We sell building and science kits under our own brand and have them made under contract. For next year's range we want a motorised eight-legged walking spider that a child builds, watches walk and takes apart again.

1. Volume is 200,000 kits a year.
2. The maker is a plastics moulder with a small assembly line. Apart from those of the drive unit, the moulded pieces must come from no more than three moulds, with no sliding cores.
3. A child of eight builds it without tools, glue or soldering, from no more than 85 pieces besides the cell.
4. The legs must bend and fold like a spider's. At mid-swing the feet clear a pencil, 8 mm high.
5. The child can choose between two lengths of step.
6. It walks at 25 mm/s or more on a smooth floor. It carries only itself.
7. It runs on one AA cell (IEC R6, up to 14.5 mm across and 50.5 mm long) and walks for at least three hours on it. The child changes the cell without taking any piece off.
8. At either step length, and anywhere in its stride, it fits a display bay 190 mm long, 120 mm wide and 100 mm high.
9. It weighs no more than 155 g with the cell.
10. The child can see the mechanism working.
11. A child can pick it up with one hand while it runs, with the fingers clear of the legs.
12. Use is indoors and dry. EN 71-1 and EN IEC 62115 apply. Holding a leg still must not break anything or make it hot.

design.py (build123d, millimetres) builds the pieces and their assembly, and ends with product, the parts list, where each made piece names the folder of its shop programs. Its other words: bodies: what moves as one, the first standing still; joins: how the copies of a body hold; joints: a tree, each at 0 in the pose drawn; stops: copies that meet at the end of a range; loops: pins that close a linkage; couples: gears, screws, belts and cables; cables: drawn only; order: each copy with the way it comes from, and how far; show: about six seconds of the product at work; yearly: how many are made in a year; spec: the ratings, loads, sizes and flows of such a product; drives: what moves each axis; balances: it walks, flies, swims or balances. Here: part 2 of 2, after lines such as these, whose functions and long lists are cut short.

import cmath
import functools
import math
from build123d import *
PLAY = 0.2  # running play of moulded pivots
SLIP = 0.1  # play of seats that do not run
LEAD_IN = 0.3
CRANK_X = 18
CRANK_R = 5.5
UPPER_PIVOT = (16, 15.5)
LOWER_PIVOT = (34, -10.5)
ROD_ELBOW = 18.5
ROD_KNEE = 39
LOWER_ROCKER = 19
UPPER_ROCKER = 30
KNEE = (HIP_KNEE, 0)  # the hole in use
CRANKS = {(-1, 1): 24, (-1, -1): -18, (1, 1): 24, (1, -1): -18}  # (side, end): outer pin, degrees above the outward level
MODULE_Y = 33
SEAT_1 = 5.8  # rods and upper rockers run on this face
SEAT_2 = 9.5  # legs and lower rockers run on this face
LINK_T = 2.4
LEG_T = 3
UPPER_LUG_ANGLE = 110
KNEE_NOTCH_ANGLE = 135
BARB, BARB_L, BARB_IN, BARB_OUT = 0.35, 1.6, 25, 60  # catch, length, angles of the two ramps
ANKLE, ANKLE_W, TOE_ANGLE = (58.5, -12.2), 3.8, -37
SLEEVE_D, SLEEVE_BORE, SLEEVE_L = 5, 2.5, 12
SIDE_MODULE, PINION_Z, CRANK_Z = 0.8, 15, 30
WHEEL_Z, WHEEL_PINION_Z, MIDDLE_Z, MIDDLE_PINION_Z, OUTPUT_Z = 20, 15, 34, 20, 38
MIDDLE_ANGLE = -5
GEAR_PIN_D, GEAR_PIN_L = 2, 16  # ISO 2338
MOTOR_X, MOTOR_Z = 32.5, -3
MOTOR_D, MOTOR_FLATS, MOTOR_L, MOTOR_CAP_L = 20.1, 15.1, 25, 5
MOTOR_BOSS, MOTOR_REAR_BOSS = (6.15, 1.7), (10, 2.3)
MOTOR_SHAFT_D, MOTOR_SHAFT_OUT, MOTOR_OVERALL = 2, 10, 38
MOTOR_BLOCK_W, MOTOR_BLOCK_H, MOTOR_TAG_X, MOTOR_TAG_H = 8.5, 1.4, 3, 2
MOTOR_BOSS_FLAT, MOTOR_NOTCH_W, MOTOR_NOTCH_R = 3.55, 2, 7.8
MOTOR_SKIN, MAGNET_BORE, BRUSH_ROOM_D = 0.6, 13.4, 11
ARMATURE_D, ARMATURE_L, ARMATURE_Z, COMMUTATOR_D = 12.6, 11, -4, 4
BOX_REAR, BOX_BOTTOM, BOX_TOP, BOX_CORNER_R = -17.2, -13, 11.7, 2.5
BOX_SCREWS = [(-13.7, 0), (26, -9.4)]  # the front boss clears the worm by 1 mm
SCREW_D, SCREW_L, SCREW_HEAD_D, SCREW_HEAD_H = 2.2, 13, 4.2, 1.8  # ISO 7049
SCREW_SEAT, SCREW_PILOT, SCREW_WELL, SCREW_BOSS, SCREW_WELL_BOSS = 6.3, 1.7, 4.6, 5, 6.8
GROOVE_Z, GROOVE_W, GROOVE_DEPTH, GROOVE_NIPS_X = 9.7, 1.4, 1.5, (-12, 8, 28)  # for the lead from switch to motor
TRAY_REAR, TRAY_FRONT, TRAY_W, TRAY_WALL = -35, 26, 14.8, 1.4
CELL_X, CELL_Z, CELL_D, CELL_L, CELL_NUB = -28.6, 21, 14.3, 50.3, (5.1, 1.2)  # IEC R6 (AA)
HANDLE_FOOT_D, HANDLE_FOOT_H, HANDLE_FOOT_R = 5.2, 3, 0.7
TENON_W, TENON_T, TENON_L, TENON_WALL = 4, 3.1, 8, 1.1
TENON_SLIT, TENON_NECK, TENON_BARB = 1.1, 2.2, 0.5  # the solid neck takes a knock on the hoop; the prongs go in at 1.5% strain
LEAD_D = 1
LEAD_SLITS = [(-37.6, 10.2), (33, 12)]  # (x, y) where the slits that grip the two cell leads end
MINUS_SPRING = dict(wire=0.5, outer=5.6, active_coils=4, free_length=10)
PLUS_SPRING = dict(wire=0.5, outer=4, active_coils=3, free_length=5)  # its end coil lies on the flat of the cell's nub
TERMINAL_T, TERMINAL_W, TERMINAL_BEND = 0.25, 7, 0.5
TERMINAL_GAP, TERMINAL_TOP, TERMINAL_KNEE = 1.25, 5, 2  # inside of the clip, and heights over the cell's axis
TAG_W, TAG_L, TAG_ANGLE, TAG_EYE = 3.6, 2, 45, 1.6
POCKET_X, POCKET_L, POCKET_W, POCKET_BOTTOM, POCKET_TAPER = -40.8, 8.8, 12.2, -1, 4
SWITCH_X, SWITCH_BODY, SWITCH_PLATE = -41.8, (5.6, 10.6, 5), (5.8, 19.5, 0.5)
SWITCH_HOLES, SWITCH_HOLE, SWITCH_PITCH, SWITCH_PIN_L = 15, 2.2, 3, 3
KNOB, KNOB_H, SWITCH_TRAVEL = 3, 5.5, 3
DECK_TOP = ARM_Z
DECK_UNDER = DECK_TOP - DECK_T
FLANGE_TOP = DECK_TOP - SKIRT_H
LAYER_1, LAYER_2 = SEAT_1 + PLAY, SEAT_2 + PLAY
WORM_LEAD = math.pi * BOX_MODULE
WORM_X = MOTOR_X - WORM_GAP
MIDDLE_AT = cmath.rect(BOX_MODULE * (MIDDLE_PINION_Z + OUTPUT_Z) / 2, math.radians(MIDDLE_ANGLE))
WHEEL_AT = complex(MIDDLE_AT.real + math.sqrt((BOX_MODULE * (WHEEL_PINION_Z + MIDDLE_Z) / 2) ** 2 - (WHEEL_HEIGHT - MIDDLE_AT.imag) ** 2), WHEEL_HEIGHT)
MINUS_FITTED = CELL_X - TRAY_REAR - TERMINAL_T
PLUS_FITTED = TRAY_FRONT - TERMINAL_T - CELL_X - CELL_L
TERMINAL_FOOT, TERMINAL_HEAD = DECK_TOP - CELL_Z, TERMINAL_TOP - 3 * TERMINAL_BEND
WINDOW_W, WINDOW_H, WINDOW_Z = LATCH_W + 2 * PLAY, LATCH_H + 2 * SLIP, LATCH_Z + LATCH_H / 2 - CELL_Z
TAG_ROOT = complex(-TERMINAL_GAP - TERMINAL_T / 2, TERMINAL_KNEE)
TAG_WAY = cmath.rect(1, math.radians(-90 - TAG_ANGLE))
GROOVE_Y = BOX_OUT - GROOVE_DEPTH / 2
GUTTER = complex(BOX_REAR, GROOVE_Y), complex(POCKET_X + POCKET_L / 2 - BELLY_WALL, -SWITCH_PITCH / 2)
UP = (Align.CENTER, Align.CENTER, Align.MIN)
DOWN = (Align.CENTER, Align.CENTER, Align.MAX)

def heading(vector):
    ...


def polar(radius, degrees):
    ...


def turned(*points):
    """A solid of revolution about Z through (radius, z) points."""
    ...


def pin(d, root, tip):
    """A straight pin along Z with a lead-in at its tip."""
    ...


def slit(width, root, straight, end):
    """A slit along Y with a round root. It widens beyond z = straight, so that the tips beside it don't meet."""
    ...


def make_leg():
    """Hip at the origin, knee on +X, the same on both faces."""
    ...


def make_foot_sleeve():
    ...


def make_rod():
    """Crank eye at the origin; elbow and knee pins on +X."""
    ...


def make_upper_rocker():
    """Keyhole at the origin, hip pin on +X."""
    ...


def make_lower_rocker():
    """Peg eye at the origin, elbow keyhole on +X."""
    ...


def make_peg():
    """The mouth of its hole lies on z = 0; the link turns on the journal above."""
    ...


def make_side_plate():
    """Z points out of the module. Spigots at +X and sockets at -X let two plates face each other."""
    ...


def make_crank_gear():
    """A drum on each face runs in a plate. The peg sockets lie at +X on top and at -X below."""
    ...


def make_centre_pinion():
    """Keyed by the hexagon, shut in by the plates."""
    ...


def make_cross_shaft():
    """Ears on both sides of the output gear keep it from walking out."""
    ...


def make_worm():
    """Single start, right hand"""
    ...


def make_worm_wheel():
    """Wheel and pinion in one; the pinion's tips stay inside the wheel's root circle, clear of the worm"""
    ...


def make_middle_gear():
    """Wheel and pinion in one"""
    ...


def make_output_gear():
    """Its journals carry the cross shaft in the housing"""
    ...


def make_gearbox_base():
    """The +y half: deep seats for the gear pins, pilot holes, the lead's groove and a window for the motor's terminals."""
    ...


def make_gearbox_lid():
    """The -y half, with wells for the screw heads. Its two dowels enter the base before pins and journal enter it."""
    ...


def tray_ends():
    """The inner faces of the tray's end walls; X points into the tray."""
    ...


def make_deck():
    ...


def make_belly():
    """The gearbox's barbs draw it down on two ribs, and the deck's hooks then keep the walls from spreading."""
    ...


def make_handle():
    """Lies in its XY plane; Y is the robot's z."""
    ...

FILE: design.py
def handle_foot():
    """A collar on a split tenon along +Z. It has a square barb to each side, so that it holds however the hoop is bent"""
    half, catch = TENON_T / 2, TENON_L + SLIP
    end = catch + BARB_L
    with BuildPart() as foot:
        Cylinder(HANDLE_FOOT_D / 2, HANDLE_FOOT_H, align=DOWN)
        fillet(foot.edges().sort_by(Axis.Z)[0], HANDLE_FOOT_R)
        with BuildSketch(Plane.XZ):
            with BuildLine():
                Polyline((0, 0), (half, 0), (half, catch), (half + TENON_BARB, catch), (half + TENON_BARB, catch + LEAD_IN), (half - PLAY, end), (0, end), close=True)
            make_face()
            mirror(about=Plane.YZ)
        extrude(amount=TENON_W / 2, both=True)
        add(slit(TENON_SLIT, TENON_NECK, catch, end), mode=Mode.SUBTRACT)
    return foot.part


@functools.cache
def make_terminal():
    """A clip over the tray's end wall, which lies behind x = 0. It carries a spring on the X axis, latches by its window and ends in a solder eye.
    The eye is stamped with the clip and not wound from the spring's wire"""
    eye, half = TAG_ROOT + TAG_WAY * TAG_L, TERMINAL_T / 2
    with BuildPart() as terminal:
        with BuildSketch(Plane.YZ):
            with Locations((0, TERMINAL_FOOT)):
                RectangleRounded(TERMINAL_W, TERMINAL_HEAD - TERMINAL_FOOT, TERMINAL_BEND, align=(Align.CENTER, Align.MIN))
            with Locations((0, WINDOW_Z)):
                RectangleRounded(WINDOW_W, WINDOW_H, PLAY, mode=Mode.SUBTRACT)
        extrude(amount=TERMINAL_T)
        with BuildSketch(Plane.XZ):
            with BuildLine():
                FilletPolyline((half, TERMINAL_HEAD), (half, TERMINAL_TOP + half), (TAG_ROOT.real, TERMINAL_TOP + half),
                               (TAG_ROOT.real, TAG_ROOT.imag), (eye.real, eye.imag), radius=TERMINAL_BEND + half)
            trace(line_width=TERMINAL_T)
        extrude(amount=TAG_W / 2, both=True)
        with Locations(Plane(origin=(eye.real, 0, eye.imag), x_dir=(TAG_WAY.real, 0, TAG_WAY.imag), z_dir=(-TAG_WAY.imag, 0, TAG_WAY.real))):
            Cylinder(TAG_W / 2, TERMINAL_T, arc_size=180, rotation=(0, 0, -90), align=(Align.CENTER, Align.MIN, Align.CENTER))
            Cylinder(TAG_EYE / 2, TERMINAL_T, mode=Mode.SUBTRACT)
    return terminal.part


def coil(spring, fitted):
    with BuildPart() as tube:
        with BuildSketch():
            Circle(spring["outer"] / 2)
            Circle(spring["outer"] / 2 - spring["wire"], mode=Mode.SUBTRACT)
        extrude(amount=fitted)
    return tube.part


def make_minus_spring():
    return coil(MINUS_SPRING, MINUS_FITTED)


def make_plus_spring():
    return coil(PLUS_SPRING, PLUS_FITTED)


# ---------------------------------------------------------------- Bought parts
def motor_section(inset):
    with BuildSketch() as section:
        Circle(MOTOR_D / 2 - inset)
        Rectangle(MOTOR_D, MOTOR_FLATS - 2 * inset, mode=Mode.INTERSECT)
    return section.sketch


def make_motor_can():
    """Shaft along +Z from the front face, terminals toward +Y."""
    length = MOTOR_L - MOTOR_CAP_L
    with BuildPart() as can:
        extrude(motor_section(0), amount=length, dir=(0, 0, -1))
        fillet(can.edges().group_by(Axis.Z)[-1], MOTOR_SKIN)
        Cylinder(MOTOR_BOSS[0] / 2, MOTOR_BOSS[1], align=UP)
        with Locations((0, 0, -0.8)):
            Cylinder(MAGNET_BORE / 2, length, align=DOWN, mode=Mode.SUBTRACT)
        extrude(Pos(0, 0, -length) * motor_section(MOTOR_SKIN), amount=4, dir=(0, 0, 1), mode=Mode.SUBTRACT)
        Cylinder(MOTOR_SHAFT_D / 2 + 0.02, 2 * MOTOR_BOSS[1], mode=Mode.SUBTRACT)
    return can.part


def make_motor_end_cap():
    with BuildPart() as cap:
        extrude(Pos(0, 0, -MOTOR_L) * motor_section(0), amount=MOTOR_CAP_L, dir=(0, 0, 1))
        fillet(cap.edges().group_by(Axis.Z)[0], MOTOR_SKIN)
        with Locations((0, 0, -MOTOR_L)):
            Cylinder(MOTOR_REAR_BOSS[0] / 2, MOTOR_REAR_BOSS[1], align=DOWN)
        with Locations((0, -MOTOR_BOSS_FLAT, -MOTOR_L)):
            Box(MOTOR_D, MOTOR_D, MOTOR_REAR_BOSS[1], align=(Align.CENTER, Align.MAX, Align.MAX), mode=Mode.SUBTRACT)
        with BuildSketch(Plane.XY.offset(-MOTOR_L)):
            with PolarLocations(MOTOR_D / 2, 2):
                SlotOverall(MOTOR_D - 2 * MOTOR_NOTCH_R, MOTOR_NOTCH_W)
        extrude(amount=MOTOR_CAP_L, mode=Mode.SUBTRACT)
        with Locations((0, MOTOR_FLATS / 2, MOTOR_CAP_L / 2 - MOTOR_L + 0.3)):
            Box(MOTOR_BLOCK_W, 2 * MOTOR_BLOCK_H, MOTOR_CAP_L - 0.6)
            with Locations((MOTOR_TAG_X, MOTOR_BLOCK_H), (-MOTOR_TAG_X, MOTOR_BLOCK_H)):
                Box(0.4, 2 * MOTOR_TAG_H, 2)
        with Locations((0, 0, 1.2 - MOTOR_L)):
            Cylinder(BRUSH_ROOM_D / 2, MOTOR_CAP_L, align=UP, mode=Mode.SUBTRACT)
        Cylinder(MOTOR_SHAFT_D / 2 + 0.02, MOTOR_OVERALL, align=DOWN, mode=Mode.SUBTRACT)
    return cap.part


def make_motor_rotor():
    """Shaft, three-pole armature and commutator"""
    with BuildPart() as rotor:
        add(pin(MOTOR_SHAFT_D, MOTOR_SHAFT_OUT - MOTOR_OVERALL, MOTOR_SHAFT_OUT))
        with BuildSketch(Plane.XY.offset(ARMATURE_Z)):
            Circle(ARMATURE_D / 2)
            with PolarLocations(BRUSH_ROOM_D / 2, 3):
                Rectangle(5, 1.8, mode=Mode.SUBTRACT)
        extrude(amount=-ARMATURE_L)
        with Locations((0, 0, -0.9)):
            Cylinder(COMMUTATOR_D / 2, MOTOR_L - 2.2, align=DOWN)
    return rotor.part


def make_switch_body():
    """Its mounting plate lies on z = 0."""
    with BuildPart() as switch:
        Box(*SWITCH_BODY, align=DOWN)
        Box(*SWITCH_PLATE, align=UP)
        with GridLocations(0, SWITCH_HOLES, 1, 2):
            Cylinder(SWITCH_HOLE / 2, SWITCH_PLATE[2], align=UP, mode=Mode.SUBTRACT)
        with Locations((0, 0, -SWITCH_BODY[2])):
            with GridLocations(0, SWITCH_PITCH, 1, 3):
                Box(1.2, 0.4, SWITCH_PIN_L, align=DOWN)
        Box(KNOB + 0.1, KNOB + SWITCH_TRAVEL, 2 * SWITCH_PLATE[2], mode=Mode.SUBTRACT)
        with Locations((0, 0, -0.2)):
            Box(KNOB + 1.1, KNOB + SWITCH_TRAVEL + 3.4, 2.1, align=DOWN, mode=Mode.SUBTRACT)
    return switch.part


def make_switch_slider():
    with BuildPart() as slider:
        with Locations((0, 0, -0.25)):
            Box(KNOB + 1, KNOB + 3, 2, align=DOWN)
            Box(KNOB, KNOB, KNOB_H + SWITCH_PLATE[2] + 0.25, align=UP)
    return slider.part


def make_cell():
    with BuildPart() as cell:
        Cylinder(CELL_D / 2, CELL_L - CELL_NUB[1], align=UP)
        chamfer(cell.edges().filter_by(GeomType.CIRCLE), 0.4)
        Cylinder(CELL_NUB[0] / 2, CELL_L, align=UP)
    return cell.part


def make_gear_pin():
    r = GEAR_PIN_D / 2
    return turned((0, 0), (r - 0.2, 0), (r, 0.2), (r, GEAR_PIN_L - 0.2), (r - 0.2, GEAR_PIN_L), (0, GEAR_PIN_L))


def make_gearbox_screw():
    with BuildPart() as screw:
        add(turned((0, -SCREW_L), (0.2, -SCREW_L), (SCREW_D / 2, 1.75 - SCREW_L), (SCREW_D / 2, 0), (0, 0)))
        Cylinder(SCREW_HEAD_D / 2, SCREW_HEAD_H, align=UP)
        chamfer(screw.edges().sort_by(Axis.Z)[-1], 0.7)
        with Locations((0, 0, SCREW_HEAD_H)):
            for angle in (0, 90):
                Box(2, 0.5, 2, rotation=(0, 0, angle), mode=Mode.SUBTRACT)
    return screw.part


# ---------------------------------------------------------------- Pose; points of a side view are complex, x + iz
def meet(a, reach_a, b, reach_b):
    """Where two links from a and from b meet, left of the line from a to b."""
    span = abs(b - a)
    along = (reach_a ** 2 - reach_b ** 2 + span ** 2) / (2 * span)
    return a + (b - a) / span * complex(along, math.sqrt(reach_a ** 2 - along ** 2))


class Limb:
    """One leg's pivots. side: its module's y; end: front 1 or rear -1; out: the way it faces along y."""

    def __init__(self, side, end, out):
        self.side, self.end, self.out = side, end, out
        self.crank_name = f"{'left' if side > 0 else 'right'} {'front' if end > 0 else 'rear'}"
        self.name = f"{self.crank_name} {'outer' if out == side else 'inner'}"
        angle = CRANKS[side, end] + (0 if out == side else 180)
        crank, lower, upper = CRANK_X + cmath.rect(CRANK_R, math.radians(angle)), complex(*LOWER_PIVOT), complex(*UPPER_PIVOT)
        elbow = meet(crank, ROD_ELBOW, lower, LOWER_ROCKER)
        knee = crank + (elbow - crank) * ROD_KNEE / ROD_ELBOW
        hip = meet(upper, UPPER_ROCKER, knee, math.hypot(*KNEE))
        lie = (knee - hip) / complex(*KNEE)
        ankle = hip + lie * complex(*ANKLE)
        sole = ankle + lie * cmath.rect(SLEEVE_L, math.radians(TOE_ANGLE))
        self.lowest = sole.imag - SLEEVE_D / 2 * abs((sole - ankle).real) / SLEEVE_L
        # Turns, as on a front leg, that bring each pair of lugs to its notches
        self.free_knee = heading(lie) + KNEE_NOTCH_ANGLE - heading(knee - crank)
        self.free_elbow = heading(knee - crank) - heading(elbow - lower)
        self.free_hip = heading(lie) - heading(hip - upper)
        self.free_pivot = UPPER_LUG_ANGLE - heading(hip - upper)
        self.crank, self.lower, self.upper, self.elbow, self.knee, self.hip, self.ankle, self.sole, self.lie = (
            complex(end * p.real, p.imag) for p in (crank, lower, upper, elbow, knee, hip, ankle, sole, lie))

    def y(self, layer):
        return self.side * MODULE_Y + self.out * layer

    def link(self, a, b, layer):
        return across(a, self.y(layer), heading(b - a), self.out)

    def toe(self):
        way = (self.sole - self.ankle) / SLEEVE_L
        return [way.real, 0, way.imag]


LIMBS = [Limb(side, end, out) for side in (-1, 1) for end in (1, -1) for out in (side, -side)]
SHAFT_Z = -min(limb.lowest for limb in LIMBS)
LEG_MID = LAYER_2 + LEG_T / 2
LOWER_TABS = (80, 10, 5, 60, 30, 90, 170, 20)
CRANK_TABS = (120, 70, 5, 0, 45, 100, 160, 80)


def spot(x, y, z):
    return [x, y, z + SHAFT_Z]


def axle(point, y):
    return spot(point.real, y, point.imag)


def across(point, y, angle, facing):
    """A piece whose Z points along facing * y and whose X stands at angle in the side view."""
    x, z = polar(1, angle)
    return Plane(origin=axle(point, y), x_dir=(x, 0, z), z_dir=(0, facing, 0)).location


def meshing(angle, count, mate_count, toward):
    """Where a tooth of the mate stands, if a tooth of the first wheel stands at angle."""
    return toward + 180 + 180 / mate_count - (angle - toward) * count / mate_count


PINION_TURNS = {side: meshing(CRANKS[side, 1], CRANK_Z, PINION_Z, 180) for side in (-1, 1)}  # equal, so that both sides walk in step
SHAFT_ANGLE = PINION_TURNS[-1]
MIDDLE_TURN = meshing(SHAFT_ANGLE, OUTPUT_Z, MIDDLE_PINION_Z, MIDDLE_ANGLE)
WHEEL_TURN = meshing(MIDDLE_TURN, MIDDLE_Z, WHEEL_PINION_Z, heading(WHEEL_AT - MIDDLE_AT))
WORM_TURN = (WHEEL_TURN - 270) * WHEEL_Z - 360 * (WORM_X - WHEEL_AT.real) / WORM_LEAD


def lengthwise(x, z, way):
    """A piece whose Z points along way * x and whose X points up."""
    return Plane(origin=spot(x, 0, z), x_dir=(0, 0, 1), z_dir=(way, 0, 0)).location


if __name__ == "__main__":
    body, motor = Pos(0, 0, SHAFT_Z), lengthwise(MOTOR_X, MOTOR_Z, -1)
    switch = Pos(*spot(SWITCH_X, 0, FLANGE_TOP))
    outer_limbs = [limb for limb in LIMBS if limb.out == limb.side]
    gear_pin, screw = make_gear_pin(), make_gearbox_screw()
    assembly = Compound(children=[
        body * make_belly(),  # Belly-1
        body * make_deck(),  # Deck-1
        body * Plane.YZ.location * make_handle(),  # Handle-1
        body * make_gearbox_base(),  # Gearbox base-1
        body * make_gearbox_lid(),  # Gearbox lid-1
        *[across(complex(*at), -SCREW_SEAT, 0, -1) * screw for at in BOX_SCREWS],  # Gearbox screw
        *[across(at, -GEAR_PIN_L / 2, 0, 1) * gear_pin for at in (WHEEL_AT, MIDDLE_AT)],  # Gear pin
        motor * make_motor_can(),  # Motor can-1
        motor * make_motor_end_cap(),  # Motor end cap-1
        motor * make_motor_rotor(),  # Motor rotor-1
        lengthwise(WORM_X, MOTOR_Z, -1) * Rot(0, 0, WORM_TURN) * make_worm(),  # Worm-1
        across(WHEEL_AT, 0, WHEEL_TURN, -1) * make_worm_wheel(),  # Worm wheel-1
        across(MIDDLE_AT, 0, MIDDLE_TURN, -1) * make_middle_gear(),  # Middle gear-1
        across(0j, 0, SHAFT_ANGLE, -1) * make_output_gear(),  # Output gear-1
        across(0j, 0, SHAFT_ANGLE, 1) * make_cross_shaft(),  # Cross shaft-1
        *[across(0j, side * MODULE_Y, angle, side) * make_centre_pinion() for side, angle in PINION_TURNS.items()],  # Centre pinion
        *[across(0j, side * MODULE_Y, 90 + 90 * out, out) * make_side_plate() for side in (-1, 1) for out in (side, -side)],  # Side plate
        *[limb.link(limb.end * CRANK_X + 0j, limb.crank, 0) * make_crank_gear() for limb in outer_limbs],  # Crank gear
        *[limb.link(limb.crank, limb.knee, LAYER_1) * make_rod() for limb in LIMBS],  # Rod
        *[limb.link(limb.upper, limb.hip, LAYER_1) * make_upper_rocker() for limb in LIMBS],  # Upper rocker
        *[limb.link(limb.lower, limb.elbow, LAYER_2) * make_lower_rocker() for limb in LIMBS],  # Lower rocker
        *[across(limb.hip, limb.y(LEG_MID), heading(limb.lie), -limb.end) * make_leg() for limb in LIMBS],  # Leg
        *[Plane(origin=axle(limb.ankle, limb.y(LEG_MID)), z_dir=limb.toe()).location * make_foot_sleeve() for limb in LIMBS],  # Foot sleeve
        *[across(limb.crank, limb.y(SEAT_1), tab, limb.out) * make_peg() for limb, tab in zip(LIMBS, CRANK_TABS)],  # Peg
        *[across(limb.lower, limb.y(SEAT_2), tab, limb.out) * make_peg() for limb, tab in zip(LIMBS, LOWER_TABS)],  # Peg
        switch * make_switch_body(),  # Switch body-1
        switch * Pos(0, SWITCH_TRAVEL / 2, 0) * make_switch_slider(),  # Switch slider-1
        *[body * end * Pos(0, 0, CELL_Z) * make_terminal() for end in tray_ends()],  # Terminal
        lengthwise(TRAY_REAR + TERMINAL_T, CELL_Z, 1) * make_minus_spring(),  # Minus spring-1
        lengthwise(TRAY_FRONT - TERMINAL_T, CELL_Z, -1) * make_plus_spring(),  # Plus spring-1
        lengthwise(CELL_X, CELL_Z, 1) * make_cell(),  # Cell-1
    ])

BLUE, SMOKE = "#2f4cf0 translucent plastic", "#a59b96 translucent plastic"
MOTOR = "130 DC motor 1.5 V 0.18 A 11000 rpm, knurled shaft"
SWITCH = "slide switch SS12F15 0.5 A"  # rated at 50 V; a stall at 1.5 V warms its contacts by 0.04 W
AXIS = [0, -1, 0]


def made(name, material, finish):
    return {name: {"folder": name.lower().replace(" ", "_"), "material": material, "finish": finish}}


# The blue and smoke pieces are transparent ABS (MABS) and come on four frames from three family moulds; one impression of each is drawn
pieces = {}
for name in ("Belly", "Deck", "Handle", "Side plate", "Crank gear", "Centre pinion", "Peg"):
    pieces |= made(name, "ABS", BLUE)
for name in ("Leg", "Rod", "Upper rocker", "Lower rocker"):
    pieces |= made(name, "ABS", SMOKE)
for name, material, finish in (
        ("Gearbox base", "ABS", "#dfe3ea translucent plastic"), ("Gearbox lid", "ABS", "#dfe3ea translucent plastic"),
        ("Worm", "acetal (POM)", "white plastic"), ("Worm wheel", "PA6", "#e8b820 plastic"),
        ("Middle gear", "acetal (POM)", "#c82830 plastic"), ("Output gear", "PA6", "#30a860 plastic"),
        ("Cross shaft", "cold-heading steel C10C", "nickel"), ("Foot sleeve", "silicone", "#ff1f9c rubber"),
        ("Minus spring", "spring steel", "nickel"), ("Plus spring", "spring steel", "nickel"), ("Terminal", "phosphor bronze", "nickel")):
    pieces |= made(name, material, finish)
pieces["Cross shaft"]["set"] = True
pieces["Terminal"]["flexible"] = True
pieces |= {
    "Gearbox screw": {"bought": f"TAPPING {SCREW_D}x{SCREW_L}"},
    "Gear pin": {"bought": f"ISO2338 {GEAR_PIN_D}x{GEAR_PIN_L}"},
    "Motor can": {"bought": MOTOR, "material": "steel", "finish": "zinc steel", "grams": 10},
    "Motor end cap": {"bought": MOTOR, "material": "PA6", "finish": "#f2efe2 plastic", "grams": 1.5},
    "Motor rotor": {"bought": MOTOR, "material": "steel", "finish": "steel", "grams": 5.5},
    "Switch body": {"bought": SWITCH, "material": "steel", "finish": "nickel", "grams": 0.8},
    "Switch slider": {"bought": SWITCH, "material": "acetal (POM)", "finish": "black plastic", "grams": 0.1},
    "Cell": {"bought": "CELL AA", "finish": "#4a68dc plastic", "grams": 23},
}

bodies = {
    "frame": ["Belly-1", "Deck-1"],
    "rotor": ["Motor rotor-1", "Worm-1"],
    "worm wheel": ["Worm wheel-1"],
    "middle gear": ["Middle gear-1"],
    "cross shaft": ["Cross shaft-1", "Output gear-1", "Centre pinion-1", "Centre pinion-2"],
    "slider": ["Switch slider-1"],
}
joins = [
    ["Deck-1", "Belly-1", "snap"], ["Handle-1", "Deck-1", "snap"], ["Cell-1", "Deck-1", "snap"],
    ["Gearbox base-1", "Belly-1", "snap"], ["Gearbox lid-1", "Belly-1", "snap"],
    ["Terminal-1", "Deck-1", "snap"], ["Terminal-2", "Deck-1", "snap"],
    ["Minus spring-1", "Terminal-1", "solder"], ["Plus spring-1", "Terminal-2", "solder"],
    ["Worm-1", "Motor rotor-1", "press"], ["Cross shaft-1", "Output gear-1", "stake"],
    ["Gear pin-1", "Gearbox base-1", "press"], ["Gear pin-2", "Gearbox base-1", "press"],
    ["Side plate-1", "Side plate-2", "press"], ["Side plate-3", "Side plate-4", "press"],  # each plate also snaps on one cross arm
    *[[f"Side plate-{k}", "Deck-1", "snap"] for k in (1, 2, 3, 4)],
]


def hinge(name, on, moves, at, axis=AXIS):
    return {"name": name, "type": "hinge", "on": on, "moves": moves, "at": at, "axis": axis}


joints = [
    hinge("walk", "frame", "cross shaft", spot(0, 0, 0)),
    hinge("middle gear", "frame", "middle gear", axle(MIDDLE_AT, 0)),
    hinge("worm wheel", "frame", "worm wheel", axle(WHEEL_AT, 0)),
    hinge("motor", "frame", "rotor", spot(MOTOR_X, 0, MOTOR_Z), [-1, 0, 0]),
    {"name": "switch", "type": "slide", "on": "frame", "moves": "slider", "at": spot(SWITCH_X, 0, FLANGE_TOP), "axis": AXIS, "range": [0, SWITCH_TRAVEL],
     "holds_by": ["Switch slider-1", "Switch body-1"]},
]
couples = [
    {"follows": "middle gear", "drive": "walk", "ratio": -OUTPUT_Z / MIDDLE_PINION_Z, "between": ["Middle gear-1", "Output gear-1"]},
    {"follows": "worm wheel", "drive": "middle gear", "ratio": -MIDDLE_Z / WHEEL_PINION_Z, "between": ["Worm wheel-1", "Middle gear-1"]},
    {"follows": "motor", "drive": "worm wheel", "ratio": WHEEL_Z, "between": ["Worm-1", "Worm wheel-1"]},
]
loops, limb_groups, pegging = [], [], {-1: [], 1: []}
for k, limb in enumerate(LIMBS, 1):
    name, crank, gear = limb.name, f"{limb.crank_name} crank", f"Crank gear-{(k + 1) // 2}"
    module = 1 if limb.side < 0 else 2
    plate = f"Side plate-{2 * module - (limb.out == limb.side)}"
    crank_peg, lower_peg = f"Peg-{k}", f"Peg-{k + len(LIMBS)}"
    if crank not in bodies:
        bodies[crank] = [gear]
        joints.append(hinge(crank, "frame", crank, spot(limb.end * CRANK_X, limb.y(0), 0)))
        couples.append({"follows": crank, "drive": "walk", "ratio": -PINION_Z / CRANK_Z, "between": [gear, f"Centre pinion-{module}"]})
    bodies[crank].append(crank_peg)
    bodies |= {f"{name} rod": [f"Rod-{k}"], f"{name} leg": [f"Leg-{k}", f"Foot sleeve-{k}"],
               f"{name} upper rocker": [f"Upper rocker-{k}"], f"{name} lower rocker": [f"Lower rocker-{k}"]}
    # A peg is free to turn in its hole as well
    joins += [[crank_peg, gear, "snap"], [lower_peg, plate, "snap"], [f"Foot sleeve-{k}", f"Leg-{k}", "press"]]
    first, second = limb.y(LAYER_1 + LINK_T / 2), limb.y(LEG_MID)
    joints += [
        hinge(f"{name} crank pin", crank, f"{name} rod", axle(limb.crank, first)),
        hinge(f"{name} knee", f"{name} rod", f"{name} leg", axle(limb.knee, second)),
        hinge(f"{name} upper pivot", "frame", f"{name} upper rocker", axle(limb.upper, first)),
        hinge(f"{name} lower pivot", "frame", f"{name} lower rocker", axle(limb.lower, second)),
    ]
    loops += [
        {"between": [f"{name} rod", f"{name} lower rocker"], "at": axle(limb.elbow, second), "axis": AXIS},
        {"between": [f"{name} upper rocker", f"{name} leg"], "at": axle(limb.hip, second), "axis": AXIS},
    ]
    outward, inward = [0, limb.out, 0], [0, -limb.out, 0]
    turn = lambda point, angle: {"at": axle(point, first), "axis": AXIS, "angle": limb.end * angle}
    limb_groups.append({"group": name, "steps": [
        {"put": [f"Leg-{k}"]},
        {"put": [f"Foot sleeve-{k}"], "from": limb.toe(), "travel": 12},
        {"put": [f"Rod-{k}"], "turn": turn(limb.knee, limb.free_knee), "from": inward, "travel": 8},
        {"put": [f"Lower rocker-{k}"], "turn": turn(limb.elbow, limb.free_elbow), "from": outward, "travel": 8},
        {"put": [f"Upper rocker-{k}"], "turn": turn(limb.hip, limb.free_hip), "from": inward, "travel": 8},
    ]})
    pegging[limb.side] += [
        {"put": [f"@{name}"], "turn": turn(limb.upper, limb.free_pivot), "from": outward, "travel": 14},
        {"put": [crank_peg, lower_peg], "from": outward, "travel": 16},
    ]

# The gears are greased before the lid goes on, and the leads are laid before the deck does
order = [
    {"group": "motor", "steps": [
        {"put": ["Motor can-1", "Motor end cap-1", "Motor rotor-1"]},
        {"put": ["Worm-1"], "from": [-1, 0, 0], "travel": 12}]},
    {"group": "gearbox", "steps": [
        {"put": ["Gearbox base-1"]},
        {"put": ["Gear pin-1", "Gear pin-2"], "from": AXIS, "travel": 20},
        {"put": ["@motor"], "from": AXIS, "travel": 25},
        {"put": ["Worm wheel-1"], "from": AXIS, "travel": 20},
        {"put": ["Output gear-1"], "from": AXIS, "travel": 22},
        {"put": ["Middle gear-1"], "from": AXIS, "travel": 20},
        {"put": ["Gearbox lid-1"], "from": AXIS, "travel": 15},
        {"put": ["Gearbox screw-1", "Gearbox screw-2"], "from": AXIS, "travel": 18},
        {"put": ["Cross shaft-1"], "from": AXIS, "travel": 55}]},
    {"group": "minus contact", "steps": [{"put": ["Terminal-1"]}, {"put": ["Minus spring-1"], "from": [1, 0, 0], "travel": 10}]},
    {"group": "plus contact", "steps": [{"put": ["Terminal-2"]}, {"put": ["Plus spring-1"], "from": [-1, 0, 0], "travel": 10}]},
    *limb_groups,
    *[{"group": f"module {m}", "steps": [
        {"put": [f"Side plate-{2 * m}"]},
        {"put": [f"Centre pinion-{m}"], "from": [0, side, 0], "travel": 15},
        {"put": [f"Crank gear-{2 * m - 1}", f"Crank gear-{2 * m}"], "from": [0, side, 0], "travel": 15},
        {"put": [f"Side plate-{2 * m - 1}"], "from": [0, side, 0], "travel": 15},
        *pegging[side]]} for m, side in ((1, -1), (2, 1))],
    {"put": ["Belly-1"]},
    {"put": ["@gearbox"], "from": [0, 0, 1], "travel": 30},
    {"put": ["Switch body-1", "Switch slider-1"], "from": [0, 0, 1], "travel": 15},
    {"put": ["Deck-1"], "from": [0, 0, 1], "travel": 15},
    {"put": ["@minus contact"], "from": [0, 0, 1], "travel": 15},
    {"put": ["@plus contact"], "from": [0, 0, 1], "travel": 15},
    {"put": ["@module 1"], "from": [0, -1, 0], "travel": 35},
    {"put": ["@module 2"], "from": [0, 1, 0], "travel": 35},
    {"put": ["Handle-1"], "from": [0, 0, 1], "travel": 25},
    {"put": ["Cell-1"], "path": [[0, 0, 14], [-45, 0, 0], [0, 0, 25]]},  # changed under the handle, plus end first
]


def lead(colour, *points):
    return {"d": LEAD_D, "finish": f"{colour} plastic", "through": [["frame", spot(*at), list(way)] for at, way in points]}


TAG_X, TAG_Y = MOTOR_X + MOTOR_L - MOTOR_CAP_L / 2, MOTOR_FLATS / 2 + MOTOR_BLOCK_H + MOTOR_TAG_H - 0.4
SWITCH_PIN_Z = FLANGE_TOP - SWITCH_BODY[2] - SWITCH_PIN_L + 0.6
DUCT_Z, NIPPED_Z = (FLANGE_TOP + DECK_UNDER) / 2, GROOVE_Z + (GROOVE_W - LEAD_D) / 2
EYE = TAG_ROOT + TAG_WAY * TAG_L + CELL_Z * 1j
(REAR_X, REAR_Y), (FRONT_X, FRONT_Y) = LEAD_SLITS
GUTTER_WAY = (GUTTER[0] - GUTTER[1]) / abs(GUTTER[0] - GUTTER[1])


def in_gutter(along):
    point = GUTTER[1] + GUTTER_WAY * along
    return (point.real, point.imag, NIPPED_Z), (GUTTER_WAY.real, GUTTER_WAY.imag, 0)

# One rail: the AA cell, 1.5 V; 0.18 A with the feet in the air, 0.36 A walking, 1.2 A stalled. Leads are 26 AWG, UL 1571.
# The kit has no fuse: the cell, its two steel springs and the leads, 0.4 ohm together, limit the current.
# Minus terminal - red lead - switch common; switch throw - red lead - motor; motor - black lead - plus terminal.
# All six ends are soldered at the factory. The builder only lays the leads into the belly's gutter and the deck's two slits, which take any pull.
# The slide switch, drawn off, is the only stop. There is no board, brake, encoder or sensor.
cables = [
    lead("red", ((TRAY_REAR + EYE.real, 0, EYE.imag), (-1, 0.5, 1)), ((REAR_X - 1, 7, CELL_Z + 3), (0, 1, 0)), ((REAR_X, REAR_Y + 2.6, DECK_TOP + 1), (0, 0, -1)),
         ((REAR_X, REAR_Y - 0.7, DUCT_Z), (0, -1, 0)), ((REAR_X, POCKET_W / 2 + 0.5, DUCT_Z), (0, -1, 0)), ((REAR_X, 3.3, 8), (0, 0, -1)),
         ((SWITCH_X + 0.6, 0, SWITCH_PIN_Z), (-1, -1, 0))),
    lead("red", ((SWITCH_X + 0.6, -SWITCH_PITCH, SWITCH_PIN_Z), (3, 0, 1)), ((-38.4, -1.9, 7), (0, 0, 1)), in_gutter(2.4), in_gutter(18),
         ((BOX_REAR + 2, GROOVE_Y, NIPPED_Z), (1, 0, 0)), ((MOTOR_X, GROOVE_Y, NIPPED_Z), (1, 0, 0)), ((43, TAG_Y, 6), (1, 0, -1)), ((TAG_X - 1, TAG_Y, MOTOR_Z + MOTOR_TAG_X), (1, 0, 0))),
    lead("black", ((TRAY_FRONT - EYE.real, 0, EYE.imag), (1, 0.5, 1)), ((FRONT_X - 1, 7, CELL_Z + 3), (0, 1, 0)), ((FRONT_X, FRONT_Y + 1, DECK_TOP + 2), (0, 0, -1)),
         ((FRONT_X, FRONT_Y + 1, FLANGE_TOP - 1), (0, 0, -1)), ((41, TAG_Y, -2), (1, 0, -1)), ((TAG_X - 1, TAG_Y, MOTOR_Z - MOTOR_TAG_X), (1, 0, 0))),
]

product = {
    "name": "Eight-legged walking spider robot kit, a toy",
    "yearly": 200000,
    "pieces": pieces,
    "bodies": bodies,
    "joins": joins,
    "joints": joints,
    "stops": [{"joint": "switch", "at": at, "between": ["Switch slider-1", "Switch body-1"]} for at in (0, SWITCH_TRAVEL)],
    "loops": loops,
    "couples": couples,
    # The motor gives 0.45 mN m at best efficiency and 1.2 mN m stalled on this cell, through 86:1 at 40%.
    # Walking asks 0.008 N m on average and 0.014 at most, and slows the shaft to 600 degrees a second.
    "drives": [{"joint": "walk", "by": ["Motor can-1", "Motor rotor-1"], "rated": 0.015, "peak": 0.041, "speed": 765}],
    "balances": True,
    "cables": cables,
    "order": order,
    "show": [{"move": {"switch": SWITCH_TRAVEL}, "seconds": 0.4}, {"move": {"walk": -2880}, "seconds": 4.8, "steady": True}, {"move": {"switch": 0}, "seconds": 0.4}],
    "spec": {"size": [155, 110, 75], "grams": 133, "volts": 1.5, "watts": 0.54},  # 110 g and the cell; the power is that of walking
}
